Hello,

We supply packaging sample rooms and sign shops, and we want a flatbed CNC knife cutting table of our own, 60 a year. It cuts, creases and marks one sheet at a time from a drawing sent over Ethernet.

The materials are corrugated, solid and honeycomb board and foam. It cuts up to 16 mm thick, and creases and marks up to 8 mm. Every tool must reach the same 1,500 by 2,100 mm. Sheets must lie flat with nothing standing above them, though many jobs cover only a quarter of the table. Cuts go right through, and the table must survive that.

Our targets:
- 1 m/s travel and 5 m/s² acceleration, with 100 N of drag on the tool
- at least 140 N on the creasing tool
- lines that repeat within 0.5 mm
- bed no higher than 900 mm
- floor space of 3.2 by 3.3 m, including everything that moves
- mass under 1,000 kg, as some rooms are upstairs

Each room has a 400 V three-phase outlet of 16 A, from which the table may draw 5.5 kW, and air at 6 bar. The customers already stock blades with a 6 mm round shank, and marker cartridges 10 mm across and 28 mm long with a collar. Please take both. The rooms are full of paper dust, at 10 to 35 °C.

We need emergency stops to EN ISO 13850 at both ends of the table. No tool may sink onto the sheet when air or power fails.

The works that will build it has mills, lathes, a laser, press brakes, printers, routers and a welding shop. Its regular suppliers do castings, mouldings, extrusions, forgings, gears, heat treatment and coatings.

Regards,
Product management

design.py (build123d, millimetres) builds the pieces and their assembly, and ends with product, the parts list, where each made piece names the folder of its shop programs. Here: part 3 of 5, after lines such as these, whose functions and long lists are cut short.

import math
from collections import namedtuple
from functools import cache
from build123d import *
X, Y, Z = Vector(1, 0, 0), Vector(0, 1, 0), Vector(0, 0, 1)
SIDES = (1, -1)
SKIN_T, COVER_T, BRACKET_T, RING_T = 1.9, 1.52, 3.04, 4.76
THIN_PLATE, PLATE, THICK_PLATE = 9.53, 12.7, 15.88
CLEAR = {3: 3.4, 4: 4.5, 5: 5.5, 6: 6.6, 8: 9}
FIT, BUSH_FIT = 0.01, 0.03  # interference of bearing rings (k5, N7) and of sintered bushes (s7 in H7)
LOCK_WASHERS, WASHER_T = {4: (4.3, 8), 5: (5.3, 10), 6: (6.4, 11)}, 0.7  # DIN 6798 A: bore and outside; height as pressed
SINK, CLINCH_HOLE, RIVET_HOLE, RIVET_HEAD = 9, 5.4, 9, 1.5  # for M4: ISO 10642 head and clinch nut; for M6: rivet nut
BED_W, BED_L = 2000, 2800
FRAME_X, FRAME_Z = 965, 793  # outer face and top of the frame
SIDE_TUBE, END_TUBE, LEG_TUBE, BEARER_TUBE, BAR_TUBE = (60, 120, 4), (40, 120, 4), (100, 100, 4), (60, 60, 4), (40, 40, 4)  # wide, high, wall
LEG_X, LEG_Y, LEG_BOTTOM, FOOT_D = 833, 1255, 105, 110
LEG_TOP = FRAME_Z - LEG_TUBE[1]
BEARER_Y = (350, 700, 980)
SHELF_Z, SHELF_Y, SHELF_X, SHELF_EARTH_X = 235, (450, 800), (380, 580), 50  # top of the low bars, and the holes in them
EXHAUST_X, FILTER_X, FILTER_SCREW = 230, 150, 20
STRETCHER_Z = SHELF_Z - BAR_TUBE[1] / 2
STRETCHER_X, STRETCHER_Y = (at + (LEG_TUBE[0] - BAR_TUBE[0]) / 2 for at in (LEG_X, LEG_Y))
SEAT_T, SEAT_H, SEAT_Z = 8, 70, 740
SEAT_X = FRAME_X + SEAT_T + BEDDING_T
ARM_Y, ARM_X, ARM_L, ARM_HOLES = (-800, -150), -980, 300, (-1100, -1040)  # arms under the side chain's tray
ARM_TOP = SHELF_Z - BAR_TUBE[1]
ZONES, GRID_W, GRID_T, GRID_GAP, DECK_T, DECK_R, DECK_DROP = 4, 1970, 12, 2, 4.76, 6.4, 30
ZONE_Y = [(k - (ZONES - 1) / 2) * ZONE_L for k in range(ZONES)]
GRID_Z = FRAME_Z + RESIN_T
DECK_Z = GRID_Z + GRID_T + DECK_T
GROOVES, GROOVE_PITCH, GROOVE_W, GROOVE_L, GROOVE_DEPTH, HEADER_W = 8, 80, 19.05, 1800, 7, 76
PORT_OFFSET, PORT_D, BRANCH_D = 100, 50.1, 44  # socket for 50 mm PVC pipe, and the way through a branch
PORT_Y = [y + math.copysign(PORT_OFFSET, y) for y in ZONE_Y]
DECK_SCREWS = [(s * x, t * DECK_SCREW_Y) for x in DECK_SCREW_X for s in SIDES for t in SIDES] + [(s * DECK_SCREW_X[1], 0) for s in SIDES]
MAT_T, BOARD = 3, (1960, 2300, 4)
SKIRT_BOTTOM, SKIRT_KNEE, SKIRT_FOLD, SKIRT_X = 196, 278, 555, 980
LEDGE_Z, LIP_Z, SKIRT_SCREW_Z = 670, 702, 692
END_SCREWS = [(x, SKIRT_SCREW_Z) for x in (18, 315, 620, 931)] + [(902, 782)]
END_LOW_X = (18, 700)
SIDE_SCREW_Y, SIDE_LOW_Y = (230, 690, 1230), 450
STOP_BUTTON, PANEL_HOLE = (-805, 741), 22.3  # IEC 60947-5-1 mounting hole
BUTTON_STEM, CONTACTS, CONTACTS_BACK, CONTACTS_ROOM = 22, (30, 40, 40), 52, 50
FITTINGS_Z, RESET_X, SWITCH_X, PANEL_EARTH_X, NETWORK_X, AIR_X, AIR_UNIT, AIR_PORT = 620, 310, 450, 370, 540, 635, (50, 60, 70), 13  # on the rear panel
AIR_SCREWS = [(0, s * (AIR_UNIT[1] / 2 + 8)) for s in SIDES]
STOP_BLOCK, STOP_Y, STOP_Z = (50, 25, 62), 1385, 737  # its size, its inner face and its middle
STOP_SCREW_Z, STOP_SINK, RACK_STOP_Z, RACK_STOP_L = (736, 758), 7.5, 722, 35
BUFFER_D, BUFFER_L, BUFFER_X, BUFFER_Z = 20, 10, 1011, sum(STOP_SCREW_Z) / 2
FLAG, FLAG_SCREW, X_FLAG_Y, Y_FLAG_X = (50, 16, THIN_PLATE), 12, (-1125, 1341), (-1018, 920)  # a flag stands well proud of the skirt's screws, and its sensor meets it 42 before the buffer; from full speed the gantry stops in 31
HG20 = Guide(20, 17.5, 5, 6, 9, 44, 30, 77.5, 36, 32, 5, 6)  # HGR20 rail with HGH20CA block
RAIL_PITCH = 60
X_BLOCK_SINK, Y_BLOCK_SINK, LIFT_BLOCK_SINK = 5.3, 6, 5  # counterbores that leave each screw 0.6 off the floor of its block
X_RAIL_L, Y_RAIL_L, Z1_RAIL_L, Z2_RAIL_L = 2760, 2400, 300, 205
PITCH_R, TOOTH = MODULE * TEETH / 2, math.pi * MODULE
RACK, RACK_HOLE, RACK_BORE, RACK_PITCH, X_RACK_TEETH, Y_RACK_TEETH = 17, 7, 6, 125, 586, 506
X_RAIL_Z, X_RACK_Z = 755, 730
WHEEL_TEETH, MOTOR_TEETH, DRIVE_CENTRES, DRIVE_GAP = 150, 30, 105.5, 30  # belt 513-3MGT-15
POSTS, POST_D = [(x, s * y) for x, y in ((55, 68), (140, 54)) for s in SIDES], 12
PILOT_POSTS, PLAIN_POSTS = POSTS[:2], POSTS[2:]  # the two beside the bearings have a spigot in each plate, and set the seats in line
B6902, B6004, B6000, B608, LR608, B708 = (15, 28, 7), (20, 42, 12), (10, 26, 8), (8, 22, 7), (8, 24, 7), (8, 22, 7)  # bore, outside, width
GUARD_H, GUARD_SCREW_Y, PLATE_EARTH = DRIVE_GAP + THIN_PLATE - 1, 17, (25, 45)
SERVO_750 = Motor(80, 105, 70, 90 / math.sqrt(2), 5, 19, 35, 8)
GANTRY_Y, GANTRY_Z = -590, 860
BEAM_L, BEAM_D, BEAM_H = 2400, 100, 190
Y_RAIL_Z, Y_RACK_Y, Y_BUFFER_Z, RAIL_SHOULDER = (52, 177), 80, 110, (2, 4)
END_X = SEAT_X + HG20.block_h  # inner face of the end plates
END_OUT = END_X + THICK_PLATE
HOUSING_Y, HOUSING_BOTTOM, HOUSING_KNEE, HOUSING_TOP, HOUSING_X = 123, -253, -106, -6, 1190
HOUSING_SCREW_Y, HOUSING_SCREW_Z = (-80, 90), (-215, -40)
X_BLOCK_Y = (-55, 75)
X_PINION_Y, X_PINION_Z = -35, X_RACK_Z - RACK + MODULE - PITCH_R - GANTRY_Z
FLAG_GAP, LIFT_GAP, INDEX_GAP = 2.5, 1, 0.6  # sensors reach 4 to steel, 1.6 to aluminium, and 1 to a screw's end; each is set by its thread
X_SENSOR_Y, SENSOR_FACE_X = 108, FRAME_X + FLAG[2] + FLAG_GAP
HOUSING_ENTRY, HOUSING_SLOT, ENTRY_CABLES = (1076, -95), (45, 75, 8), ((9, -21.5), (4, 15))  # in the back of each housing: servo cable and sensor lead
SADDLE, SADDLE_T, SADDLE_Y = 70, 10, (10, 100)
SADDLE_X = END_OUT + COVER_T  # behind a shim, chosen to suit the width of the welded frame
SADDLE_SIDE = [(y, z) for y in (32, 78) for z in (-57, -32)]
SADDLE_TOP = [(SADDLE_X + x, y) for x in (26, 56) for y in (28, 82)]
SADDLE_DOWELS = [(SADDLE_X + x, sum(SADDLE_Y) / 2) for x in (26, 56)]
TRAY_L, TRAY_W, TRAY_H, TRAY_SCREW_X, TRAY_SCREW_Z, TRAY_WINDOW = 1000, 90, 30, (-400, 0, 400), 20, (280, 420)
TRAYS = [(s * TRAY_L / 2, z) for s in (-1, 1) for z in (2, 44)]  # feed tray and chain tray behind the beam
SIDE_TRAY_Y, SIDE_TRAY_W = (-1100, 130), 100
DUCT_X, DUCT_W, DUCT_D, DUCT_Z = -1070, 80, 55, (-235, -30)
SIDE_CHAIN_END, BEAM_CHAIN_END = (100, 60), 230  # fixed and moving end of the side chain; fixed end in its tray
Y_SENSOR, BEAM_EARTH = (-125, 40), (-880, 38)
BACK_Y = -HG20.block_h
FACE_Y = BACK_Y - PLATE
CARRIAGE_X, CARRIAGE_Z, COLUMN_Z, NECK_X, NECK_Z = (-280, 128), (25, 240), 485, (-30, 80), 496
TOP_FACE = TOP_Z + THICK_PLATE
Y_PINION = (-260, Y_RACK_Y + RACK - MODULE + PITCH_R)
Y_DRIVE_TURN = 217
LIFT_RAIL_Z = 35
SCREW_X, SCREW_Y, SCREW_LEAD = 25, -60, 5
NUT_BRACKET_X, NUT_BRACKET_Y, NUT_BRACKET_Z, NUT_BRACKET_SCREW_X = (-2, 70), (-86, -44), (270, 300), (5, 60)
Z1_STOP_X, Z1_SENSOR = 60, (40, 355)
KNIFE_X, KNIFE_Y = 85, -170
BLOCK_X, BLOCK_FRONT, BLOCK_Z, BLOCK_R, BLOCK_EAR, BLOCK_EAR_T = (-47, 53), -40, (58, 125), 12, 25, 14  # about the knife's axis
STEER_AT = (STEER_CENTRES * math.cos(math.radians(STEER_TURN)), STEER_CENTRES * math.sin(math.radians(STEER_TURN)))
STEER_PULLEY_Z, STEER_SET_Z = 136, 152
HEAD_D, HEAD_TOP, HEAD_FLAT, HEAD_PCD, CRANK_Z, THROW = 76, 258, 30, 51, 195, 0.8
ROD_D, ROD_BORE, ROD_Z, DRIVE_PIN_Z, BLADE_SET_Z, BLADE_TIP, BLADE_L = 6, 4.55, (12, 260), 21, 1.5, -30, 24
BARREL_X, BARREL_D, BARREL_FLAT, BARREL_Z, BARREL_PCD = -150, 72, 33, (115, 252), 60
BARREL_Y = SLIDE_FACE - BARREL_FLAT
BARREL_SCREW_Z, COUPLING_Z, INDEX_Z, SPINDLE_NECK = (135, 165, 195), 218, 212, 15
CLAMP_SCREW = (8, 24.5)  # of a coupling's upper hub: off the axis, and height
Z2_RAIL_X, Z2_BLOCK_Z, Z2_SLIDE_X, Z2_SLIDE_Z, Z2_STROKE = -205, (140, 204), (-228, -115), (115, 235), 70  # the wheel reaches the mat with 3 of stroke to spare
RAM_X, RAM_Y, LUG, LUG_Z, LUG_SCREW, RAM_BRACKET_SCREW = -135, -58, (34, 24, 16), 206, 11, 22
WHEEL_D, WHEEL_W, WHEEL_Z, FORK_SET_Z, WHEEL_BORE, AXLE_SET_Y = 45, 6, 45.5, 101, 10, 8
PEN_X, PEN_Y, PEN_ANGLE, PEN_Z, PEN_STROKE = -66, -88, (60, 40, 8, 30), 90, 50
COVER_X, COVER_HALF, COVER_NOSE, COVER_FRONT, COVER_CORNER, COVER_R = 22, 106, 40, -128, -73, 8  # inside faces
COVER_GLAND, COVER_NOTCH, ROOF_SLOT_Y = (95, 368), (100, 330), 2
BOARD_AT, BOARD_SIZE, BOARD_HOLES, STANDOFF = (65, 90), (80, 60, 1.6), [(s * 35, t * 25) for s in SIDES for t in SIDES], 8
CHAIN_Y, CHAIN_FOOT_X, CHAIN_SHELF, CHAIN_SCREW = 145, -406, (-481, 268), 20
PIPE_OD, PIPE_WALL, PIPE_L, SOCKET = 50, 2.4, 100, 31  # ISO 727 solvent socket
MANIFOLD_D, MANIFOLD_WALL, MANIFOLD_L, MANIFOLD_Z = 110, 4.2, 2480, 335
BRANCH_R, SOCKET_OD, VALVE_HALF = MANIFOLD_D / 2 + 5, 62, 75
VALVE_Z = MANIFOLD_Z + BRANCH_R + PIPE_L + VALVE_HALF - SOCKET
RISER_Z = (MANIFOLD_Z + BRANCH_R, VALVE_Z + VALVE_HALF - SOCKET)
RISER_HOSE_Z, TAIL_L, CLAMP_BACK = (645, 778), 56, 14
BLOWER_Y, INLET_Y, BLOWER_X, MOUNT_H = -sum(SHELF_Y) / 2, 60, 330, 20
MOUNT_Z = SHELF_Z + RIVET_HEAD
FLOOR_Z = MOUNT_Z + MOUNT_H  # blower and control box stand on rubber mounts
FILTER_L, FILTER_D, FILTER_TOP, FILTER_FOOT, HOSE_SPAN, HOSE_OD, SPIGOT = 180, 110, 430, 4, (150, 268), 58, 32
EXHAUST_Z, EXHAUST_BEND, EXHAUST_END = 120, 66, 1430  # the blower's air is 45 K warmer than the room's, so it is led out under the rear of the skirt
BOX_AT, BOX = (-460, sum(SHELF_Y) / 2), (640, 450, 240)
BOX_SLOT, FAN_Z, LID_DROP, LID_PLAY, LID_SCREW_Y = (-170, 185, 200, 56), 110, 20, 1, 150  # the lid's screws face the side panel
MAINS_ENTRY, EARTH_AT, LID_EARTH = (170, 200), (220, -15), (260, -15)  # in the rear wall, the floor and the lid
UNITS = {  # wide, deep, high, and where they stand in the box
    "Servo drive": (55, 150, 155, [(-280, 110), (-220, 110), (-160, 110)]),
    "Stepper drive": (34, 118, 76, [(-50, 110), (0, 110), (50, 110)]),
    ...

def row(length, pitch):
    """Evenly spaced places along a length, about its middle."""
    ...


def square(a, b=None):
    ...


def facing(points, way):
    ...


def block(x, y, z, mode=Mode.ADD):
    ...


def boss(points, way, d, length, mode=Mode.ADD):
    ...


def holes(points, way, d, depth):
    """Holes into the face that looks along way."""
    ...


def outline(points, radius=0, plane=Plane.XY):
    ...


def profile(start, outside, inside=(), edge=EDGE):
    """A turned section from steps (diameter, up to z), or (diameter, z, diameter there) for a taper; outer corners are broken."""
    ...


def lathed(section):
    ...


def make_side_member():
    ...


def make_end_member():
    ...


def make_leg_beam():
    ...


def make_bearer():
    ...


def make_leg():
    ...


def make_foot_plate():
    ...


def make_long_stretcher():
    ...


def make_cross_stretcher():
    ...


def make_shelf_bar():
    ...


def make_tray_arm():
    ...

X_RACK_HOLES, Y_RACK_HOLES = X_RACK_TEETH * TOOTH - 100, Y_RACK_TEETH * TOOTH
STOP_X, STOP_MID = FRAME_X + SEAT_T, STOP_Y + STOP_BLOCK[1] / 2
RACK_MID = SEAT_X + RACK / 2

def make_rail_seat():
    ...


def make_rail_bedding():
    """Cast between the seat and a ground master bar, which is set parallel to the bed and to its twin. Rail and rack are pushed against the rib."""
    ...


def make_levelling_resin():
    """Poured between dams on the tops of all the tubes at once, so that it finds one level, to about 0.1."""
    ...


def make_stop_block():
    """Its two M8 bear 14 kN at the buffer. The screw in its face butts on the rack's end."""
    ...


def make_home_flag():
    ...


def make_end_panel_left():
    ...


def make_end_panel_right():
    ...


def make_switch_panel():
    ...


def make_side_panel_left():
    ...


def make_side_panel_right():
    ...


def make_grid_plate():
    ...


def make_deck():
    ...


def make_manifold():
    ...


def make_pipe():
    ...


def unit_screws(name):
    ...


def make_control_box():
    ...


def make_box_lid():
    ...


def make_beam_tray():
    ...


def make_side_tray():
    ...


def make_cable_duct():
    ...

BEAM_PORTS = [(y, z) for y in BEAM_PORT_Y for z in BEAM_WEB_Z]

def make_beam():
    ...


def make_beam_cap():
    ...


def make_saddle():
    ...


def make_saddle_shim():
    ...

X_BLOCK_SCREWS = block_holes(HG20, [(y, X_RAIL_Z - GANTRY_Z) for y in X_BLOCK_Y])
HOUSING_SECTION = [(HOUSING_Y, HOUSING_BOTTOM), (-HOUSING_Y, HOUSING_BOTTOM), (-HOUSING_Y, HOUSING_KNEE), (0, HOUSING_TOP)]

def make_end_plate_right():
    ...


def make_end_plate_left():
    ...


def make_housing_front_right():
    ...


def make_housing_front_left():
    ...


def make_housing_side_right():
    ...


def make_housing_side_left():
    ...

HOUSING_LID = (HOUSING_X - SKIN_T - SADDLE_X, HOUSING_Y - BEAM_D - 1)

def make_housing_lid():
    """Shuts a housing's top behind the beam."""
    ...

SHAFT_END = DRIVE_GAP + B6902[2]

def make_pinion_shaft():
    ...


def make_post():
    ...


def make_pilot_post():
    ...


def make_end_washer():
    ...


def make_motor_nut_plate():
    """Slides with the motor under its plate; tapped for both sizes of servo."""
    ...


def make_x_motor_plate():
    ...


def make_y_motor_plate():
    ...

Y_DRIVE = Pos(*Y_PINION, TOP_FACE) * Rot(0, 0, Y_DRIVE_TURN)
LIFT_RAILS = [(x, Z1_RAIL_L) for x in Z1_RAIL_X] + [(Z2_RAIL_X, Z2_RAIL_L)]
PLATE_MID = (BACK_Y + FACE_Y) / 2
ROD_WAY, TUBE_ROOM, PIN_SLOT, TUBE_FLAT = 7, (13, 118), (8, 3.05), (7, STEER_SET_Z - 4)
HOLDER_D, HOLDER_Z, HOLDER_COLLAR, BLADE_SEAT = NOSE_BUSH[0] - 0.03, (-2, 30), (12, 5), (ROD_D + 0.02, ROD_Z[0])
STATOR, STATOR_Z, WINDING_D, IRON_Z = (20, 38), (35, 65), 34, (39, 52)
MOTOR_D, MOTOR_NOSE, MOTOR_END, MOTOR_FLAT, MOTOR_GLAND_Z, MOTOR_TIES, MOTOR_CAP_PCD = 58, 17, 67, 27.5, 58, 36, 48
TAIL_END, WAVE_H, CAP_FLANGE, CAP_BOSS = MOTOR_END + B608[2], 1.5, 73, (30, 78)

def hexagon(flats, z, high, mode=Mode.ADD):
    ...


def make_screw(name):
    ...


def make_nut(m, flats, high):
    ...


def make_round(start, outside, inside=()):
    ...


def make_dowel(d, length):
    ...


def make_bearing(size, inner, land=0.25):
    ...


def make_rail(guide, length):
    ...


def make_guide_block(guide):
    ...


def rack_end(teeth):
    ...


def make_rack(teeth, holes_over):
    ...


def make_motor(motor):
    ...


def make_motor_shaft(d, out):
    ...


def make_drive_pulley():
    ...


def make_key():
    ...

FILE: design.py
def make_coupling(lower_bore):
    with BuildPart() as part:
        add(make_round(0, [(25, 11), (22, 19), (25, 30)], [(lower_bore, 13), (8, 30)]))
        for low, high in ((0, 11), (19, 30)):
            block((-0.5, 0.5), (0, 13), (low, high), Mode.SUBTRACT)
        holes([(12.5, CLAMP_SCREW[0], z) for z in (30 - CLAMP_SCREW[1], CLAMP_SCREW[1])], X, 4, 9)
    return part.part


def make_stator():
    (bore, outside), (low, high) = STATOR, STATOR_Z
    return make_round(low, [(WINDING_D, IRON_Z[0]), (outside, IRON_Z[1]), (WINDING_D, high)], [(bore, high)])


def make_wave_washer():
    """Three waves with a gap, drawn 0.2 higher than its room."""
    thick, steps = 0.3, 36
    height = lambda k: (WAVE_H + 0.2 - thick) * (1 - math.cos(6 * math.pi * k / steps)) / 2
    section = lambda k: Wire.make_polygon([(r, 0, height(k) + z) for r, z in ((8.5, 0), (10.7, 0), (10.7, thick), (8.5, thick))]).rotate(Axis.Z, 360 * k / steps)
    with BuildPart() as part:
        add(Solid.make_loft([section(k) for k in range(steps)], ruled=True))
    return part.part


def make_grease_nipple():
    with BuildPart() as part:
        add(lathed(profile(-5.5, [(6, 0), (4, 9), (4, 11, 6.5), (6.5, 13, 3)], edge=0)))
        hexagon(7, 0, 4)
    return part.part


def make_bush(bore, outside, length):
    return make_round(0, [(outside + BUSH_FIT, length)], [(bore, length)])


LOCK_NUT_H, THRUST_NUT_H, RIVET_L, STUD, MOUNT_THREAD = 9, 8, 14, 15, 9


def make_thrust_nut():
    with BuildPart() as part:
        add(make_round(0, [(12, 1), (16, THRUST_NUT_H)], [(B708[0], THRUST_NUT_H)]))
        block((-7, 7), (-8, 8), (0, THRUST_NUT_H), Mode.INTERSECT)
    return part.part


def make_lock_washer(m):
    bore, outside = LOCK_WASHERS[m]
    return make_round(-WASHER_T, [(outside, 0)], [(bore, 0)])


def make_clinch_nut():
    return lathed(profile(-0.9, [(CLINCH_HOLE, 0), (7.9, 2)], [(4, 2)], 0))


def make_lock_nut():
    with BuildPart() as part:
        add(make_round(0, [(26, 1.5, 32), (32, LOCK_NUT_H)], [(B6004[0], LOCK_NUT_H)]))
        with PolarLocations(16, 4):
            Box(4, 4, 20, mode=Mode.SUBTRACT)
    return part.part


Ram = namedtuple("Ram", "bore outside nose rod stroke length out")
CREASER_RAM, PEN_RAM = Ram(20, 27, 22, 8, Z2_STROKE, 140, 44), Ram(16, 20, 16, 6, PEN_STROKE, 112, 38)  # ISO 6432; out is its WF + AM
PISTON, PISTON_Z = 12, 20


def make_cylinder(ram):
    top = PISTON_Z + PISTON + ram.stroke
    with BuildPart() as part:
        add(lathed(profile(-16, [(ram.nose, 0), (ram.outside + 2, 18), (ram.outside - 3, top + 2), (ram.outside + 2, ram.length)], [(ram.rod + 0.06, PISTON_Z), (ram.bore + 0.06, top), (0, ram.length)], 0)))
        boss([(ram.outside / 2 - 1, 0, z) for z in (10, ram.length - 10)], X, 10, 10)  # push-in fittings
    return part.part


def make_piston(ram):
    return lathed(profile(-ram.out, [(ram.rod, PISTON_Z + ram.stroke), (ram.bore, PISTON_Z + ram.stroke + PISTON)], edge=0))


def make_blade():
    root = BLADE_TIP + BLADE_L
    with BuildPart() as part:
        add(make_round(root, [(ROD_D, ROD_Z[0])]))
        block((2.5, 4), (-3, 3), (HOLDER_Z[0], ROD_Z[0]), Mode.SUBTRACT)
        with BuildSketch(Plane.XY.offset(root)):
            Polygon((-2.8, -0.315), (1.6, -0.315), (2.8, 0), (1.6, 0.315), (-2.8, 0.315), align=None)
        extrude(amount=-10)
        with BuildSketch(Plane.XY.offset(root - 10)):
            Polygon((-2.8, -0.315), (1.6, -0.315), (2.8, 0), (1.6, 0.315), (-2.8, 0.315), align=None)
        with BuildSketch(Plane.XY.offset(BLADE_TIP)):
            Polygon((-0.4, -0.1), (-0.2, -0.1), (0, 0), (-0.2, 0.1), (-0.4, 0.1), align=None)
        loft(ruled=True)
    return part.part


def make_contact_block():
    wide, high, deep = CONTACTS
    with BuildPart() as part:
        with BuildSketch(Plane.XY.offset(-CONTACTS_BACK)):
            RectangleRounded(wide, high, 3)
        extrude(amount=deep)
        boss([(0, 0, -BUTTON_STEM)], Z, 22, BUTTON_STEM, Mode.SUBTRACT)
    return part.part


def make_regulator():
    with BuildPart() as part:
        add(make_round(-8, [(8, 0), (44, 28), (44, 36, 30), (30, 48)]))
        boss([(0, -18, 20)], -Y, 34, 16)  # gauge
    return part.part


def make_unit(wide, deep, high):
    """A cabinet unit on two feet, with its terminal strips on top."""
    with BuildPart() as part:
        block((-wide / 2, wide / 2), (-deep / 2, deep / 2), (0, high - 10))
        block((-10, 10), (-deep / 2 - 15, deep / 2 + 15), (0, 2))
        for s in SIDES:
            block((3 - wide / 2, wide / 2 - 3), (s * (deep / 2 - 22), s * (deep / 2 - 4)), (high - 10, high))
        holes([(0, s * (deep / 2 + 8), 2) for s in SIDES], Z, CLEAR[4], 2)
    return part.part


SWITCH_BODY, SWITCH_GLAND, SWITCH_SHANK = (90, 80, 80), (22, 28), 20


def make_switch_handle():
    with BuildPart() as part:
        add(make_round(-SWITCH_SHANK, [(22, 0), (64, 8), (44, 14)]))
        block((-7, 7), (-27, 27), (14, 30))
    return part.part


def make_main_switch():
    (wide, high, deep), (apart, long) = SWITCH_BODY, SWITCH_GLAND
    with BuildPart() as part:
        extrude(outline([(wide / 2, high / 2), (-wide / 2, high / 2), (-wide / 2, -high / 2), (wide / 2, -high / 2)], 6), deep, dir=-Z)
        holes([(0, 0, 0)], Z, 22, SWITCH_SHANK)
        boss([(s * apart, 0, -deep) for s in SIDES], -Z, 33, long)  # cord glands
        boss([(s * apart, 0, -deep) for s in SIDES], -Z, 14, long, Mode.SUBTRACT)
    return part.part


def make_air_inlet():
    with BuildPart() as part:
        add(make_unit(*AIR_UNIT))
        boss([(0, 0, 0)], -Z, AIR_PORT, 12)  # push-in outlet
        boss([(AIR_UNIT[0] / 2, 0, 40)], X, 12, 22)  # coupling for the shop's hose
    return part.part

def make_hose_clamp():
    with BuildPart() as part:
        add(lathed(profile(-6, [(HOSE_OD + 1.4, 6)], [(HOSE_OD - 0.2, 6)], 0)))
        boss([(-12, HOSE_OD / 2 + 4.5, 0)], X, 8.5, 24)  # worm
    return part.part


def make_roof_grommet():
    with BuildPart() as part:
        block((-62, 62), (-2, 8), (-2, COVER_T + 2))
        block((-62, 62), (0, 8), (0.1, COVER_T - 0.1), Mode.SUBTRACT)
    return part.part


def make_tube_plug():
    wide, _, wall = BAR_TUBE
    with BuildPart() as part:
        with BuildSketch():
            RectangleRounded(wide, wide, 2 * wall)
        extrude(amount=4)
        with BuildSketch():
            RectangleRounded(wide - 2 * wall, wide - 2 * wall, wall)
            RectangleRounded(wide - 4 * wall, wide - 4 * wall, wall, mode=Mode.SUBTRACT)
        extrude(amount=-14)
    return part.part


def make_fan():
    with BuildPart() as part:
        extrude(outline([(60, 60), (-60, 60), (-60, -60), (60, -60)], 6), 25)
        holes([(0, 0, 25)], Z, 112, 25)
        boss([(0, 0, 0)], Z, 42, 25)
        with Locations((0, 0, 12)), PolarLocations(38, 7):
            Box(40, 22, 1.5, rotation=(40, 0, 0))
        holes([(x, y, 25) for x, y in square(105)], Z, CLEAR[4], 25)
    return part.part


def make_grommet(wide, high, radius, ways=()):
    """Lines a window in sheet; ways: each cable's diameter and height."""
    with BuildPart() as part:
        with BuildSketch(Plane.XY.offset(-SKIN_T - 2)):
            RectangleRounded(wide + 8, high + 8, radius + 4)
        extrude(amount=SKIN_T + 4)
        with BuildSketch():
            Rectangle(wide + 20, high + 20)
            RectangleRounded(wide, high, radius, mode=Mode.SUBTRACT)
        extrude(amount=-SKIN_T, mode=Mode.SUBTRACT)
        for d, y in ways:
            holes([(0, y, 2)], Z, d, SKIN_T + 4)
        if not ways:
            with BuildSketch():
                RectangleRounded(wide - 4, high - 4, radius - 2)
            extrude(amount=6, both=True, mode=Mode.SUBTRACT)
    return part.part


def make_chain_end():
    with BuildPart() as part:
        block((-24, 24), (-35, 35), (0, 50))
        block((-24, 24), (-30, 30), (3, 50), Mode.SUBTRACT)
        holes([(0, s * CHAIN_SCREW, 3) for s in SIDES], Z, CLEAR[4], 3)
        holes([(-10, 35, 27)], Y, 14, 70)  # the first link's pivots
    return part.part


def make_branch_saddle():
    """About the manifold's axis, which is y."""
    with BuildPart() as part:
        boss([(0, -50, 0)], Y, MANIFOLD_D + 9, 100)
        block((-BRANCH_R, BRANCH_R), (-50, 50), (-BRANCH_R, 25), Mode.SUBTRACT)
        add(make_round(40, [(SOCKET_OD, BRANCH_R + SOCKET)], [(BRANCH_D, BRANCH_R), (PORT_D, BRANCH_R + SOCKET)]))
        boss([(0, 0, 0)], Z, BRANCH_D, BRANCH_R + 1, Mode.SUBTRACT)
        boss([(0, -50, 0)], Y, MANIFOLD_D + 0.04, 100, Mode.SUBTRACT)
    return part.part


def make_hose(low, high):
    return make_round(low, [(HOSE_OD, high)], [(PIPE_OD - 0.6, high)])


def make_suction_filter():
    """About its ports' axis, which is x, from the floor of the saddle's socket."""
    middle, foot, top, bar = FILTER_X - BRANCH_R, SHELF_Z - MANIFOLD_Z, FILTER_TOP - MANIFOLD_Z, -SHELF_Y[0] - BLOWER_Y - INLET_Y
    with BuildPart() as part:
        boss([(middle, 0, foot)], Z, FILTER_D, top - foot)
        boss([(0, 0, 0)], X, PIPE_OD, FILTER_L)
        block((middle - 32, middle + 32), (0, bar + 12), (foot, foot + FILTER_FOOT))
        holes([(middle, 0, top)], Z, FILTER_D - 8, top - foot - 8)
        boss([(0, 0, 0)], X, BRANCH_D, FILTER_L, Mode.SUBTRACT)
        holes([(middle + s * FILTER_SCREW, bar, foot + FILTER_FOOT) for s in SIDES], Z, CLEAR[5], FILTER_FOOT)
    return part.part


def make_filter_lid():
    with BuildPart() as part:
        add(make_round(-12, [(FILTER_D + 8, 4), (30, 24)], [(FILTER_D, 0), (0, 24)]))  # with the relief valve
        with Locations((0, 0, -8)), PolarLocations(FILTER_D / 2 + 6, 3, 90):
            Box(5, 14, 22)  # toggle clips
    return part.part


def make_exhaust_hose():
    mouth = Vector(BLOWER_X - 2, BLOWER_Y - INLET_Y, MANIFOLD_Z)
    with BuildPart() as part:
        with BuildLine() as way:
            FilletPolyline(mouth, (EXHAUST_X, mouth.Y, mouth.Z), (EXHAUST_X, mouth.Y, EXHAUST_Z), (EXHAUST_X, EXHAUST_END, EXHAUST_Z), radius=EXHAUST_BEND)
        with BuildSketch(Plane(mouth, z_dir=X)):
            Circle(HOSE_OD / 2)
            Circle((PIPE_OD - 0.6) / 2, mode=Mode.SUBTRACT)
        sweep(path=way.wire())
    return part.part


def make_valve_body():
    half = VALVE_HALF
    with BuildPart() as part:
        add(make_round(-half, [(SOCKET_OD, -40), (80, -22), (72, 22), (80, 40), (SOCKET_OD, half)], [(PORT_D, SOCKET - half), (40, half - SOCKET), (PORT_D, half)]))
        boss([(0, 0, 0)], X, 30, 55)
        block((55, 135), (-35, 35), (-40, 40))  # actuator
        Sphere(29.05, mode=Mode.SUBTRACT)
        boss([(0, 0, -half)], Z, 40, 2 * half, Mode.SUBTRACT)
        boss([(0, 0, 0)], X, 10.1, 70.1, Mode.SUBTRACT)
    return part.part


def make_valve_ball():
    with BuildPart() as part:
        Sphere(29)
        boss([(0, 0, 0)], X, 10, 70)
        boss([(0, 0, -30)], Z, 40, 60, Mode.SUBTRACT)
    return part.part


def make_blower():
    port_z, axis_z = MANIFOLD_Z - FLOOR_Z, 195
    with BuildPart() as part:
        block((20, 280), (-200, 200), (0, 6))
        block((40, 280), (-70, 70), (6, 170))
        boss([(0, s * INLET_Y, port_z) for s in SIDES], X, 92, 330)  # silencers
        with Locations(Plane((0, 0, axis_z), x_dir=Y, z_dir=X)):
            add(lathed(profile(5, [(180, 60), (168, 300), (340, 320, 380), (380, 385), (380, 410, 330)], edge=0)))
            with Locations((0, 0, 70)), PolarLocations(88, 12, 15):
                Box(14, 3, 200, align=(Align.CENTER, Align.CENTER, Align.MIN))
        block((120, 220), (-50, 50), (axis_z + 60, axis_z + 135))  # terminal box
        boss([(0, s * INLET_Y, port_z) for s in SIDES], X, 45, 360, Mode.SUBTRACT)
        boss([(335, -INLET_Y - 25, port_z + 12)], Y, 40, 2 * INLET_Y + 50, Mode.SUBTRACT)  # side channel
        boss([(0, s * INLET_Y, port_z) for s in SIDES], -X, PIPE_OD, SPIGOT)
        boss([(0, s * INLET_Y, port_z) for s in SIDES], -X, 45, SPIGOT, Mode.SUBTRACT)
        holes([(x - BLOWER_X, -y - BLOWER_Y, 6) for x in SHELF_X for y in SHELF_Y], Z, CLEAR[6], 6)
    return part.part


def make_pipe_clamp(d, drop):
    with BuildPart() as part:
        boss([(0, -12, drop)], Y, d + 10, 24)
        add(make_round(-STUD, [(6, 0), (20, drop - d / 2)]))
        boss([(0, -12, drop)], Y, d, 24, Mode.SUBTRACT)
    return part.part


def make_slab(length, width, thick):
    with BuildPart() as part:
        Box(length, width, thick, align=(Align.CENTER, Align.CENTER, Align.MIN))
    return part.part


def make_standoff():
    with BuildPart() as part:
        hexagon(5.5, 0, STANDOFF)
        boss([(0, 0, 0)], -Z, 3, 6)
        holes([(0, 0, STANDOFF)], Z, 3, 6)
    return part.part


def make_gland(m, flats, high, cord):
    with BuildPart() as part:
        add(lathed(profile(-8, [(m, 0), (0.8 * flats, 5.5), (1.115 * flats, high - 6), (1.115 * flats, high, 0.8 * flats)], edge=0)))
        hexagon(flats, 0, 3.5)
        holes([(0, 0, high)], Z, cord, high + 8)
    return part.part


# ================================================================ assembly
COPIES, STANDARD, LOCKED = {}, {}, {m: [] for m in LOCK_WASHERS}
TURN = Rot(0, 0, 180)


def placed(name, shape, places, body="frame"):
    """The copies of one piece; notes where each stands and on which body."""
    COPIES[name] = list(zip(places, [body] * len(places) if isinstance(body, str) else body))
    return [place * shape for place in places]


def screws(name, size, places, body="frame"):
    STANDARD[name] = size
    return placed(name, make_screw(size), places, body)


def locked(name, size, places, body="frame"):
    """Screws that clamp less than their diameter: each stands on a serrated washer."""
    copies = screws(name, size, within(places, [Pos(0, 0, WASHER_T)]), body)
    LOCKED[int(size.split(" M")[1].split("x")[0])] += [(name, *copy) for copy in COPIES[name]]
    return copies


def lock_washers(name, m):
    _, places, bodies = zip(*LOCKED[m])
    return placed(name, make_lock_washer(m), places, bodies)


def both(places):
    """These places, and the same at the opposite end or side of the bed."""
    return [*places, *(TURN * place for place in places)]


def frame_at(origin, x_dir, z_dir):
    return Plane(origin, x_dir=x_dir, z_dir=z_dir).location


def within(frames, places):
    return [frame * place for frame in frames for place in places]


def behind(screw_places, grip):
    """Where the clinch nuts of these screws sit, on the sheet's far face."""
    return within(screw_places, [Pos(0, 0, -grip) * Rot(180, 0, 0)])


def each(bodies, count):
    return [body for body in bodies for _ in range(count)]


GANTRY = Pos(0, GANTRY_Y, GANTRY_Z)
KNIFE = GANTRY * Pos(KNIFE_X, KNIFE_Y, 0)
CREASER = GANTRY * Pos(BARREL_X, BARREL_Y, 0)
PEN = GANTRY * Pos(PEN_X, PEN_Y, 0)
LIFT = GANTRY * Pos(SCREW_X, SCREW_Y, 0)
RAM = GANTRY * Pos(RAM_X, RAM_Y, CARRIAGE_Z[1] + PLATE)
STEER = KNIFE * Pos(*STEER_AT, 0)
CRANK_AT = KNIFE * frame_at((0, 0, CRANK_Z), X, Y)
WHEEL_AT = CREASER * frame_at((0, 0, WHEEL_Z), X, Y)
BOX_FLOOR = Pos(*BOX_AT, FLOOR_Z)
FAN = BOX_FLOOR * frame_at((BOX[0] / 2, 0, FAN_Z), Y, X)
MAINS = BOX_FLOOR * frame_at((MAINS_ENTRY[0], BOX[1] / 2, MAINS_ENTRY[1]), X, Y)
MAINS_PLUG = frame_at((MAINS.position.X, LEG_Y - 40, 36), X, Y)
EARTHS = within([BOX_FLOOR * Pos(*EARTH_AT, SKIN_T), Pos(-SHELF_EARTH_X, SHELF_Y[0], SHELF_Z), GANTRY * frame_at((BEAM_EARTH[0], BEAM_D, BEAM_EARTH[1]), X, Y),
                 GANTRY * Y_DRIVE * Pos(*PLATE_EARTH, DRIVE_GAP + THIN_PLATE)], [Pos(0, 0, WASHER_T)])
EARTH_ON = ["frame", "frame", "gantry", "carriage"]
UNIT_SCREWS = [BOX_FLOOR * Pos(x, y, SKIN_T + 2) for name in UNITS for x, y in unit_screws(name)]
FAN_SCREWS = [FAN * Pos(x, y, 25) for x, y in square(105)]
LID_SCREWS = within([BOX_FLOOR], facing([(-BOX[0] / 2 - SKIN_T, s * LID_SCREW_Y, BOX[2] + 2 * SKIN_T - 12) for s in SIDES], -X))
TOOLS = [KNIFE * Pos(0, 0, BLOCK_Z[0]), CREASER * Pos(0, 0, BARREL_Z[0]) * TURN]
TOOL_LIFTS, TOOL_SPINDLES = ["knife lift", "creaser lift"], ["knife tube", "creaser spindle"]

DRIVES = [GANTRY * frame_at((s * END_OUT, X_PINION_Y, X_PINION_Z), Y, X * s) for s in SIDES] + [GANTRY * Y_DRIVE]
MESH = [s * math.degrees((GANTRY_Y + X_PINION_Y) / PITCH_R) for s in SIDES] + [-math.degrees(Y_PINION[0] / PITCH_R) - Y_DRIVE_TURN]
PINIONS = [drive * Rot(0, 0, turn) for drive, turn in zip(DRIVES, MESH)]
ROTORS = [drive * Pos(DRIVE_CENTRES, 0, 0) for drive in DRIVES]
SERVOS = [rotor * Pos(0, 0, DRIVE_GAP + THIN_PLATE) * Rot(0, 0, turn) for rotor, turn in zip(ROTORS, (0, 180, 0))]
DRIVE_NAMES, DRIVE_ON = ("right", "left", "Y"), ["gantry", "gantry", "carriage"]
PINION_BODIES, ROTOR_BODIES = [f"{n} pinion" for n in DRIVE_NAMES], [f"{n} rotor" for n in DRIVE_NAMES]

LEGS = [(s * LEG_X, y) for y in (-LEG_Y, 0, LEG_Y) for s in SIDES]
BEARERS = [s * y for y in BEARER_Y for s in SIDES]
SEATS = both([frame_at((FRAME_X, 0, SEAT_Z), Y, X)])
X_RAILS = both([frame_at((SEAT_X, 0, X_RAIL_Z), Y, X)])
X_RACKS = both([frame_at((SEAT_X, 0, X_RACK_Z), -Y, X)])
Y_RAILS = [GANTRY * frame_at((0, 0, z), X, -Y) for z in Y_RAIL_Z]
Y_RACK = GANTRY * Pos(0, Y_RACK_Y, BEAM_H)
LIFT_RAIL_AT = [GANTRY * frame_at((x, FACE_Y, LIFT_RAIL_Z + length / 2), Z, -Y) for x, length in LIFT_RAILS]
END_PANEL = frame_at((0, -LEG_Y - LEG_TUBE[0] / 2, SKIRT_BOTTOM), X, -Y)
SIDE_PANEL = frame_at((LEG_X + LEG_TUBE[0] / 2, 0, SKIRT_BOTTOM), Y, X)
STOP_BUTTONS = both(facing([(STOP_BUTTON[0], -BED_L / 2 - SKIN_T, STOP_BUTTON[1])], -Y))
RESET, SWITCH, SWITCH_EARTH, NETWORK, AIR = (TURN * frame_at((x, -BED_L / 2 - SKIN_T, FITTINGS_Z), X, -Y) for x in (RESET_X, SWITCH_X, PANEL_EARTH_X, NETWORK_X, AIR_X))
SHEET_EARTHS = [SWITCH_EARTH, BOX_FLOOR * Pos(*LID_EARTH, BOX[2] + 2 * SKIN_T)]
STOP_BLOCKS = both([Pos(STOP_X, s * STOP_MID, STOP_Z) for s in (-1, 1)])
FLAGS = [frame_at((s * FRAME_X, y, SKIRT_SCREW_Z), Y, X * s) for s in SIDES for y in X_FLAG_Y] + [GANTRY * Pos(x, Y_SENSOR[1], BEAM_H) for x in Y_FLAG_X]
FLAG_ON = ["frame"] * 4 + ["gantry"] * 2
SIDE_SCREWS = both(facing([(FRAME_X + SKIN_T, s * y, SKIRT_SCREW_Z) for y in SIDE_SCREW_Y for s in SIDES], X))
SENSORS = [GANTRY * facing([(s * SENSOR_FACE_X, X_SENSOR_Y, SKIRT_SCREW_Z - GANTRY_Z)], X * s)[0] for s in SIDES]
Y_SENSOR_FACE, Z1_SENSOR_FACE = BEAM_H + FLAG[2] + FLAG_GAP, NUT_BRACKET_Y[1] + LIFT_GAP
SENSORS += [GANTRY * Pos(*Y_SENSOR, Y_SENSOR_FACE), GANTRY * facing([(Z1_SENSOR[0], Z1_SENSOR_FACE, Z1_SENSOR[1])], Y)[0]]
SENSOR_L, INDEX_L = 50, 40
SENSOR_NUT = (END_OUT - SENSOR_FACE_X,) * 2 + (TOP_FACE - Y_SENSOR_FACE, BACK_Y - Z1_SENSOR_FACE)
INDEX_R = (TUBE_FLAT[0] + 10, SPINDLE_NECK / 2 + 3)  # ends of the screws that the index sensors see
INDEXES = [KNIFE * facing([(-INDEX_R[0] - INDEX_GAP, 0, STEER_SET_Z)], -X)[0], CREASER * facing([(INDEX_R[1] + INDEX_GAP, 0, INDEX_Z)], X)[0]]
INDEX_NUTS = [index * Pos(0, 0, wall - r - INDEX_GAP) for index, wall, r in zip(INDEXES, (-BLOCK_X[0], BARREL_D / 2), INDEX_R)]
MOUNTS, PIPE_CLAMPS = both([Pos(x, -y, MOUNT_Z) for x in SHELF_X for y in SHELF_Y]), both([Pos(0, -SHELF_Y[1], MOUNT_Z)])
VALVES = [Pos(0, y, VALVE_Z) for y in PORT_Y]
VALVE_BODIES = [f"valve ball {k + 1}" for k in range(ZONES)]
INLET = frame_at((0, BLOWER_Y + INLET_Y, MANIFOLD_Z), -Z, X)
SUCTION, EXHAUST = INLET * Pos(0, 0, BRANCH_R), INLET * Pos(0, -2 * INLET_Y, 0)
HANGER_Z = ARM_TOP - RIVET_HEAD
HANGERS = [frame_at((EXHAUST_X, y, HANGER_Z), X, -Z) for y in (0, SHELF_Y[1], STRETCHER_Y)]
RISER_CLAMPS = [Pos(0, y, z) for z in (RISER_HOSE_Z[0] + CLAMP_BACK, RISER_HOSE_Z[1] - CLAMP_BACK) for y in PORT_Y]
HOSE_CLAMPS = [SUCTION * Pos(0, 0, z) * Rot(0, 0, 90) for z in (HOSE_SPAN[0] + CLAMP_BACK, HOSE_SPAN[1] - CLAMP_BACK)] + [EXHAUST * Pos(0, 0, BLOWER_X - 2 - CLAMP_BACK) * Rot(0, 0, 90)] + RISER_CLAMPS
MOTOR_GLAND = CRANK_AT * facing([(-MOTOR_FLAT, 0, MOTOR_GLAND_Z)], -X)[0]
CHAIN_ENDS = [Pos(DUCT_X, SIDE_CHAIN_END[0], ARM_TOP + SKIN_T) * Rot(0, 0, 90), GANTRY * frame_at((DUCT_X, SIDE_CHAIN_END[1], HOUSING_BOTTOM - SKIN_T), Y, -Z),
              GANTRY * Pos(TRAYS[1][0] + BEAM_CHAIN_END, CHAIN_Y, TRAYS[1][1] + SKIN_T), GANTRY * Pos(CHAIN_SHELF[0] + 25, CHAIN_Y, CHAIN_SHELF[1])]
CHAIN_END_ON = ["frame", "gantry", "gantry", "carriage"]
CHAIN_SCREWS = within(CHAIN_ENDS, [Pos(0, s * CHAIN_SCREW, 3) for s in SIDES])
GUARD_AT = DRIVES[2] * Pos(0, 0, DRIVE_GAP + THIN_PLATE - GUARD_H / 2)
GLAND = GANTRY * facing([(COVER_X + COVER_HALF + COVER_T, *COVER_GLAND)], X)[0]


def on_gantry(points, way):
    return within([GANTRY], facing(points, way))


def from_front(points, y):
    return on_gantry([(x, y, z) for x, z in points], -Y)


def from_top(frame, points, z):
    return [frame * Pos(x, y, z) for x, y in points]


def mirrored(points, way):
    """Places on the gantry's right end, then on its left; way is the right one's."""
    return [p for s in SIDES for p in on_gantry([(s * x, y, z) for x, y, z in points], Vector(s * way.X, way.Y, way.Z))]


def unit(name):
    return placed(name, make_unit(*UNITS[name][:3]), from_top(BOX_FLOOR, UNITS[name][3], SKIN_T))


if __name__ == "__main__":
    assembly = Compound(children=[
        *placed("Side member", make_side_member(), both([Pos(FRAME_X - SIDE_TUBE[0] / 2, 0, FRAME_Z - SIDE_TUBE[1] / 2) * Rot(0, 0, 90)])),  # Side member
        *placed("End member", make_end_member(), both([Pos(0, (END_TUBE[0] - BED_L) / 2, FRAME_Z - END_TUBE[1] / 2)])),  # End member
        *placed("Leg beam", make_leg_beam(), [Pos(0, y, FRAME_Z - LEG_TUBE[1] / 2) for y in (-LEG_Y, 0, LEG_Y)]),  # Leg beam
        *placed("Bearer", make_bearer(), [Pos(0, y, FRAME_Z - BEARER_TUBE[1] / 2) for y in BEARERS]),  # Bearer
        *placed("Leg", make_leg(), [Pos(x, y, (LEG_TOP + LEG_BOTTOM) / 2) * Rot(0, 90, 0) for x, y in LEGS]),  # Leg
        *placed("Foot plate", make_foot_plate(), [Pos(x, y, LEG_BOTTOM - THICK_PLATE) for x, y in LEGS]),  # Foot plate
        *placed("Long stretcher", make_long_stretcher(), both([Pos(STRETCHER_X, s * LEG_Y / 2, STRETCHER_Z) * Rot(0, 0, 90) for s in (-1, 1)])),  # Long stretcher
        *placed("Cross stretcher", make_cross_stretcher(), [Pos(0, -STRETCHER_Y, STRETCHER_Z), Pos(0, 0, STRETCHER_Z), Pos(0, STRETCHER_Y, STRETCHER_Z) * TURN]),  # Cross stretcher
        *placed("Shelf bar", make_shelf_bar(), both([Pos(0, -y, STRETCHER_Z) for y in SHELF_Y])),  # Shelf bar
        *placed("Tray arm", make_tray_arm(), [Pos(ARM_X, y, ARM_TOP - BAR_TUBE[1] / 2) for y in ARM_Y]),  # Tray arm
        *placed("Tube plug", make_tube_plug(), [frame_at((ARM_X + s * ARM_L / 2, y, ARM_TOP - BAR_TUBE[1] / 2), Y, X * s) for y in ARM_Y for s in SIDES]),  # Tube plug
        *placed("Rail seat", make_rail_seat(), SEATS),  # Rail seat
        *placed("Levelling resin", make_levelling_resin(), [Pos(0, 0, FRAME_Z)]),  # Levelling resin
        *placed("Rail bedding", make_rail_bedding(), within(SEATS, [Pos(0, 0, SEAT_T)])),  # Rail bedding
        *placed("Levelling foot", make_round(0, [(FOOT_D, 12), (FOOT_D, 26, 70), (36, 40), (16, 130)]), [Pos(x, y, 0) for x, y in LEGS]),  # Levelling foot
        *placed("Foot nut", make_nut(16, 24, 14.8), [Pos(x, y, LEG_BOTTOM - THICK_PLATE - 14.8) for x, y in LEGS]),  # Foot nut

        *placed("Rivet nut", make_round(-RIVET_L, [(RIVET_HOLE, -RIVET_HEAD), (13, 0)], [(6, 0)]), MOUNTS + PIPE_CLAMPS + HANGERS),  # Rivet nut
        *placed("Pipe clamp", make_pipe_clamp(MANIFOLD_D, MANIFOLD_Z - MOUNT_Z), PIPE_CLAMPS),  # Pipe clamp
        *placed("Manifold", make_manifold(), [Pos(0, 0, MANIFOLD_Z) * Rot(0, 0, 90)]),  # Manifold
        *placed("Manifold cap", make_round(-30, [(MANIFOLD_D + 10, 5)], [(MANIFOLD_D + 0.1, 0), (0, 5)]), both(facing([(0, -MANIFOLD_L / 2, MANIFOLD_Z)], -Y))),  # Manifold cap
        *placed("Branch saddle", make_branch_saddle(), [Pos(0, y, MANIFOLD_Z) for y in PORT_Y] + [INLET]),  # Branch saddle
        *placed("Pipe", make_pipe(), [Pos(0, y, z) for z in RISER_Z for y in PORT_Y]),  # Pipe
        *placed("Zone valve", make_valve_body(), VALVES),  # Zone valve
        *placed("Valve ball", make_valve_ball(), VALVES, VALVE_BODIES),  # Valve ball
        *placed("Riser hose", make_hose(*RISER_HOSE_Z), [Pos(0, y, 0) for y in PORT_Y]),  # Riser hose
        *placed("Hose tail", make_round(-TAIL_L, [(PIPE_OD, -6), (80, 0), (PIPE_OD, GRID_T - GROOVE_DEPTH)], [(BRANCH_D, GRID_T - GROOVE_DEPTH)]), [Pos(0, y, GRID_Z) for y in PORT_Y]),  # Hose tail
        *placed("Suction filter", make_suction_filter(), [Pos(SUCTION.position)]),  # Suction filter
        *placed("Filter lid", make_filter_lid(), [Pos(FILTER_X, BLOWER_Y + INLET_Y, FILTER_TOP)]),  # Filter lid
        *screws("Filter screw", "ISO7380 M4x10", [Pos(FILTER_X + s * FILTER_SCREW, -SHELF_Y[0], SHELF_Z + FILTER_FOOT) for s in SIDES]),  # Filter screw
        *placed("Suction hose", make_hose(*HOSE_SPAN), [SUCTION]),  # Suction hose
        *placed("Exhaust hose", make_exhaust_hose(), [Location()]),  # Exhaust hose
        *placed("Hose hanger", make_pipe_clamp(HOSE_OD, HANGER_Z - EXHAUST_Z), HANGERS),  # Hose hanger
        *placed("Hose clamp", make_hose_clamp(), HOSE_CLAMPS),  # Hose clamp
        *placed("Rubber mount", make_round(-STUD, [(6, 0), (25, MOUNT_H)], [(0, MOUNT_H - MOUNT_THREAD), (6, MOUNT_H)]), MOUNTS),  # Rubber mount
        *placed("Blower", make_blower(), [Pos(BLOWER_X, BLOWER_Y, FLOOR_Z)]),  # Blower
        *screws("Blower screw", "ISO4762 M6x12", within(MOUNTS[:4], [Pos(0, 0, MOUNT_H + 6)])),  # Blower screw

        *placed("Control box", make_control_box(), [BOX_FLOOR]),  # Control box
        *placed("Box nut", make_clinch_nut(), behind(UNIT_SCREWS, 2 + SKIN_T) + behind(EARTHS[:1], WASHER_T + SKIN_T) + behind(FAN_SCREWS, 25 + SKIN_T) + behind(LID_SCREWS, 2 * SKIN_T)),  # Box nut
        *locked("Box screw", "ISO4762 M6x10", within(MOUNTS[4:], [Pos(0, 0, MOUNT_H + SKIN_T)])),  # Box screw
        *unit("Servo drive"),  # Servo drive
        *unit("Stepper drive"),  # Stepper drive
        *unit("Oscillator drive"),  # Oscillator drive
        *unit("Motion controller"),  # Motion controller
        *unit("Supply 48 V"),  # Supply 48 V
        *unit("Supply 24 V"),  # Supply 24 V
        *unit("Safety relay"),  # Safety relay
        *unit("Motor protector"),  # Motor protector
        *unit("Contactor"),  # Contactor
        *unit("Main breaker"),  # Main breaker
        *unit("Terminal block"),  # Terminal block
        *locked("Unit screw", "ISO7380 M4x8", UNIT_SCREWS),  # Unit screw
        *placed("Fan", make_fan(), [FAN]),  # Fan
        *screws("Fan screw", "ISO4762 M4x30", FAN_SCREWS),  # Fan screw
        *placed("Grommet", make_grommet(*BOX_SLOT[2:], 10), [BOX_FLOOR * frame_at((BOX_SLOT[0], BOX[1] / 2, BOX_SLOT[1]), X, Y)]),  # Grommet
        *placed("Mains gland", make_gland(25, 33, 32, 14), [MAINS]),  # Mains gland
        *placed("Mains gland nut", make_nut(25, 30, 5), [MAINS * Pos(0, 0, -SKIN_T - 5)]),  # Mains gland nut
        *placed("Mains plug", make_round(0, [(24, 30, 44), (52, 95, 66), (72, 110), (57, 150)], [(0, 115), (50, 150)]), [MAINS_PLUG]),  # Mains plug
        *placed("Network socket", make_round(-30, [(22, 0), (30, 6)], [(0, -10), (14, 6)]), [NETWORK]),  # Network socket
        *placed("Air inlet", make_air_inlet(), [AIR]),  # Air inlet
        *locked("Air inlet screw", "ISO7380 M4x8", from_top(AIR, AIR_SCREWS, 2)),  # Air inlet screw
        *placed("Air inlet nut", make_clinch_nut(), behind(from_top(AIR, AIR_SCREWS, 0), SKIN_T)),  # Air inlet nut
        *placed("Earth washer", make_lock_washer(4), EARTHS + within(SHEET_EARTHS, [Pos(0, 0, -SKIN_T)]), EARTH_ON + ["frame"] * 2),  # Earth washer
        *screws("Earth screw", "ISO7380 M4x8", EARTHS, EARTH_ON),  # Earth screw
        *placed("Box lid", make_box_lid(), [BOX_FLOOR * Pos(LID_PLAY / 2, 0, BOX[2] + 2 * SKIN_T) * Rot(180, 0, 0)]),  # Box lid
        *locked("Lid screw", "ISO7380 M4x8", LID_SCREWS),  # Lid screw

        *placed("Side panel left", make_side_panel_left(), both([SIDE_PANEL])),  # Side panel left
        *placed("Side panel right", make_side_panel_right(), both([SIDE_PANEL])),  # Side panel right
        *locked("Side panel screw", "ISO7380 M4x10", SIDE_SCREWS + both(facing([(LEG_X + LEG_TUBE[0] / 2 + SKIN_T, s * LEG_Y / 2 + t * SIDE_LOW_Y, STRETCHER_Z) for s in SIDES for t in SIDES], X))),  # Side panel screw
        *placed("End panel left", make_end_panel_left(), both([END_PANEL])),  # End panel left
        *placed("End panel right", make_end_panel_right(), [END_PANEL]),  # End panel right
        *placed("Switch panel", make_switch_panel(), [TURN * END_PANEL]),  # Switch panel
        *locked("End panel screw", "ISO7380 M4x10", both(facing([(s * x, -BED_L / 2 - SKIN_T, z) for x, z in END_SCREWS for s in SIDES] + [(s * x, END_PANEL.position.Y - SKIN_T, STRETCHER_Z) for x in END_LOW_X for s in SIDES], -Y))),  # End panel screw
        *placed("Stop button", lathed(profile(-BUTTON_STEM, [(22, 0), (29, 8), (22, 14), (40, 24), (40, 30, 26)])), STOP_BUTTONS),  # Stop button
        *placed("Contact block", make_contact_block(), STOP_BUTTONS),  # Contact block
        *placed("Reset button", make_round(-30, [(22, 0), (29, 5), (20, 7)]), [RESET]),  # Reset button
        *placed("Switch handle", make_switch_handle(), [SWITCH]),  # Switch handle
        *placed("Main switch", make_main_switch(), [SWITCH * Pos(0, 0, -SKIN_T)]),  # Main switch
        *screws("Earth stud", "ISO7380 M4x12", SHEET_EARTHS),  # Earth stud
        *placed("Earth nut", make_nut(4, 7, 3.2), within(SHEET_EARTHS, [Pos(0, 0, -SKIN_T - WASHER_T - 3.2)])),  # Earth nut
        *placed("Panel nut", make_nut(22, 27, 6), within(STOP_BUTTONS + [NETWORK, RESET], [Pos(0, 0, -SKIN_T - 6)])),  # Panel nut
        *placed("Home flag", make_home_flag(), FLAGS, FLAG_ON),  # Home flag
        *screws("Flag screw", "ISO10642 M4x16", within(FLAGS, [Pos(s * FLAG_SCREW, 0, FLAG[2]) for s in SIDES]), each(FLAG_ON, 2)),  # Flag screw

        *placed("Grid plate", make_grid_plate(), both([Pos(0, y, GRID_Z) for y in ZONE_Y[:2]])),  # Grid plate
        *placed("Deck", make_deck(), [Pos(0, y, GRID_Z + GRID_T) * Rot(0, 0, 90) for y in ZONE_Y]),  # Deck
        *screws("Deck screw", "ISO10642 M4x25", [Pos(x, zone + y, DECK_Z) for zone in ZONE_Y for x, y in DECK_SCREWS]),  # Deck screw
        *placed("Cutting mat", make_slab(BED_W - 8, BED_L, MAT_T), [Pos(0, 0, DECK_Z)]),  # Cutting mat
        *placed("Corrugated board", make_slab(*BOARD), [Pos((BOARD[0] - BED_W) / 2 + 2, (BOARD[1] - BED_L) / 2, DECK_Z + MAT_T)]),  # Corrugated board

        *placed("X rail", make_rail(HG20, X_RAIL_L), X_RAILS),  # X rail
        *screws("X rail screw", "ISO4762 M5x16", within(X_RAILS, [Pos(x, 0, HG20.seat) for x in row(X_RAIL_L, RAIL_PITCH)])),  # X rail screw
        *placed("X rack", make_rack(X_RACK_TEETH, X_RACK_HOLES), X_RACKS),  # X rack
        *screws("X rack screw", "ISO4762 M5x20", within(X_RACKS, [Pos(x, RACK_HOLE, RACK - 5.5) for x in row(X_RACK_HOLES, RACK_PITCH)])),  # X rack screw
        *placed("Stop block", make_stop_block(), STOP_BLOCKS),  # Stop block
        *screws("Stop block screw", "ISO4762 M8x50", within(STOP_BLOCKS, facing([(STOP_BLOCK[0] - STOP_SINK, 0, z - STOP_Z) for z in STOP_SCREW_Z], X))),  # Stop block screw
        *screws("Rack stop screw", f"ISO7380 M6x{RACK_STOP_L}", both([facing([(RACK_MID, s * (rack_end(X_RACK_TEETH) + RACK_STOP_L), RACK_STOP_Z)], Y * s)[0] for s in (-1, 1)])),  # Rack stop screw
        *placed("Buffer", make_round(-9, [(6, 0), (BUFFER_D, BUFFER_L, BUFFER_D - 4)]), both([facing([(BUFFER_X, s * STOP_Y, BUFFER_Z)], Y * -s)[0] for s in (-1, 1)]) + mirrored([(BEAM_L / 2, PLATE_MID, Y_BUFFER_Z)], -X), each(["frame", "frame", "gantry"], 2)),  # Buffer
        *placed("Side tray", make_side_tray(), [Pos(DUCT_X, sum(SIDE_TRAY_Y) / 2, ARM_TOP) * Rot(0, 0, 90)]),  # Side tray
        *locked("Side tray screw", "ISO7380 M4x10", [Pos(x, y, ARM_TOP + SKIN_T) for x in ARM_HOLES for y in ARM_Y]),  # Side tray screw

        *placed("X block", make_guide_block(HG20), [frame_at((s * SEAT_X, GANTRY_Y + y, X_RAIL_Z), Y, X * s) for s in SIDES for y in X_BLOCK_Y], "gantry"),  # X block
        *placed("End plate right", make_end_plate_right(), [GANTRY * frame_at((END_X, 0, 0), Y, X)], "gantry"),  # End plate right
        *placed("End plate left", make_end_plate_left(), [GANTRY * frame_at((-END_X, 0, 0), Y, X)], "gantry"),  # End plate left

        *screws("X block screw", "ISO4762 M5x16", mirrored([(END_OUT - X_BLOCK_SINK, y, z) for y, z in X_BLOCK_SCREWS], X), "gantry"),  # X block screw
        *placed("Beam", make_beam(), [GANTRY], "gantry"),  # Beam
        *placed("Saddle", make_saddle(), within([GANTRY * Pos(0, sum(SADDLE_Y) / 2, 0)], both([Pos(SADDLE_X, 0, 0)])), "gantry"),  # Saddle
        *placed("Saddle shim", make_saddle_shim(), within([GANTRY * Pos(0, sum(SADDLE_Y) / 2, 0)], both([frame_at((END_OUT, 0, 0), Y, X)])), "gantry"),  # Saddle shim
        *placed("Saddle dowel", make_dowel(6, 18), mirrored([(x, y, -SADDLE_T) for x, y in SADDLE_DOWELS], Z), "gantry"),  # Saddle dowel
        *screws("Beam screw", "ISO4762 M6x20", mirrored([(x, y, -SADDLE_T) for x, y in SADDLE_TOP], -Z), "gantry"),  # Beam screw
        *screws("Saddle screw", "ISO4762 M8x25", mirrored([(SADDLE_X + SADDLE_T, y, z) for y, z in SADDLE_SIDE], X), "gantry"),  # Saddle screw
        *placed("Y rail", make_rail(HG20, Y_RAIL_L), Y_RAILS, "gantry"),  # Y rail
        *screws("Y rail screw", "ISO4762 M5x16", within(Y_RAILS, [Pos(x, 0, HG20.seat) for x in row(Y_RAIL_L, RAIL_PITCH)]), "gantry"),  # Y rail screw
        *placed("Y rack", make_rack(Y_RACK_TEETH, Y_RACK_HOLES), [Y_RACK], "gantry"),  # Y rack
        *screws("Y rack screw", "ISO4762 M5x20", [Y_RACK * Pos(x, RACK_HOLE, RACK - 5.5) for x in row(Y_RACK_HOLES, RACK_PITCH)], "gantry"),  # Y rack screw
        *placed("Beam cap", make_beam_cap(), [GANTRY * frame_at((x, 0, 0), Y, X) for x in (BEAM_L / 2, -BEAM_L / 2 - THIN_PLATE)], "gantry"),  # Beam cap
        *screws("Beam cap screw", "ISO4762 M5x20", mirrored([(BEAM_L / 2 + THIN_PLATE, y, z) for y, z in BEAM_PORTS], X), "gantry"),  # Beam cap screw
        *placed("Beam tray", make_beam_tray(), [GANTRY * Pos(x, BEAM_D + TRAY_W / 2, z) for x, z in TRAYS], "gantry"),  # Beam tray
        *locked("Beam tray screw", "ISO7380 M5x10", on_gantry([(shift + x, BEAM_D + SKIN_T, z + TRAY_SCREW_Z) for shift, z in TRAYS for x in TRAY_SCREW_X], Y), "gantry"),  # Beam tray screw
        *placed("Housing front right", make_housing_front_right(), [GANTRY * frame_at((END_X + 1, *HOUSING_SECTION[0]), X, -Z)], "gantry"),  # Housing front right
        *placed("Housing front left", make_housing_front_left(), [GANTRY * frame_at((-END_X - 1, *HOUSING_SECTION[0]), X, -Z)], "gantry"),  # Housing front left
        *placed("Housing side right", make_housing_side_right(), [GANTRY * frame_at((HOUSING_X - SKIN_T, 0, 0), -Z, X)], "gantry"),  # Housing side right
        *placed("Housing side left", make_housing_side_left(), [GANTRY * frame_at((SKIN_T - HOUSING_X, 0, 0), Z, -X)], "gantry"),  # Housing side left
        *placed("Cable duct", make_cable_duct(), [GANTRY * frame_at((DUCT_X, HOUSING_Y + SKIN_T + DUCT_D, sum(DUCT_Z) / 2), Z, -Y)], "gantry"),  # Cable duct
        *placed("Housing lid", make_housing_lid(), mirrored([(SADDLE_X + HOUSING_LID[0] / 2, HOUSING_Y - HOUSING_LID[1] / 2, HOUSING_TOP)], Z), "gantry"),  # Housing lid
        *placed("Housing grommet", make_grommet(*HOUSING_SLOT, ENTRY_CABLES), [GANTRY * frame_at((s * HOUSING_ENTRY[0], HOUSING_Y + SKIN_T, HOUSING_ENTRY[1]), -X, Y) for s in SIDES], "gantry"),  # Housing grommet
        *locked("Housing screw", "ISO7380 M4x10", mirrored([(END_X + THICK_PLATE / 2, y, HOUSING_BOTTOM - SKIN_T) for y in HOUSING_SCREW_Y], -Z) + mirrored([(END_X + THICK_PLATE / 2, HOUSING_Y + SKIN_T, z) for z in HOUSING_SCREW_Z], Y), "gantry"),  # Housing screw
        *placed("Chain end", make_chain_end(), CHAIN_ENDS, CHAIN_END_ON),  # Chain end
        *screws("Chain end screw", "ISO7380 M4x10", CHAIN_SCREWS, each(CHAIN_END_ON, 2)),  # Chain end screw
        *placed("Chain end nut", make_clinch_nut(), behind(CHAIN_SCREWS[:6], 3 + SKIN_T) + behind(CHAIN_SCREWS[6:], 3 + BRACKET_T), each(CHAIN_END_ON, 2)),  # Chain end nut

        *placed("Pinion shaft", make_pinion_shaft(), PINIONS, PINION_BODIES),  # Pinion shaft
        *placed("Pinion bearing outer", make_bearing(B6902, False), within(DRIVES, [Pos(0, 0, -B6902[2]), Pos(0, 0, DRIVE_GAP)]), each(DRIVE_ON, 2)),  # Pinion bearing outer
        *placed("Pinion bearing inner", make_bearing(B6902, True), within(DRIVES, [Pos(0, 0, -B6902[2]), Pos(0, 0, DRIVE_GAP)]), each(PINION_BODIES, 2)),  # Pinion bearing inner
        *placed("Key", make_key(), PINIONS, PINION_BODIES),  # Key
        *placed("Drive pulley", make_drive_pulley(), PINIONS, PINION_BODIES),  # Drive pulley
        *placed("End washer", make_end_washer(), within(PINIONS, [Pos(0, 0, SHAFT_END)]), PINION_BODIES),  # End washer
        *locked("Shaft screw", "ISO4762 M6x12", within(PINIONS, [Pos(0, 0, SHAFT_END + 3)]), PINION_BODIES),  # Shaft screw
        *placed("Post", make_post(), within(DRIVES, [Pos(*p) for p in PLAIN_POSTS]), each(DRIVE_ON, 2)),  # Post
        *placed("Pilot post", make_pilot_post(), within(DRIVES, [Pos(*p) for p in PILOT_POSTS]), each(DRIVE_ON, 2)),  # Pilot post
        *placed("X motor plate", make_x_motor_plate(), within(DRIVES[:2], [Pos(0, 0, DRIVE_GAP)]), "gantry"),  # X motor plate
        *placed("Y motor plate", make_y_motor_plate(), [DRIVES[2] * Pos(0, 0, DRIVE_GAP)], "carriage"),  # Y motor plate
        *screws("Post screw", "ISO4762 M6x55", within(DRIVES, [Pos(*p, DRIVE_GAP + THIN_PLATE) for p in POSTS]), each(DRIVE_ON, 4)),  # Post screw
        *placed("Motor nut plate", make_motor_nut_plate(), within(ROTORS, [Pos(0, 0, DRIVE_GAP - RING_T)]), DRIVE_ON),  # Motor nut plate
        *placed("X servo", make_motor(SERVO_750), SERVOS[:2], "gantry"),  # X servo
        *placed("X servo shaft", make_motor_shaft(SERVO_750.shaft, SERVO_750.out), within(ROTORS[:2], [Pos(0, 0, DRIVE_GAP + THIN_PLATE)]), ROTOR_BODIES[:2]),  # X servo shaft
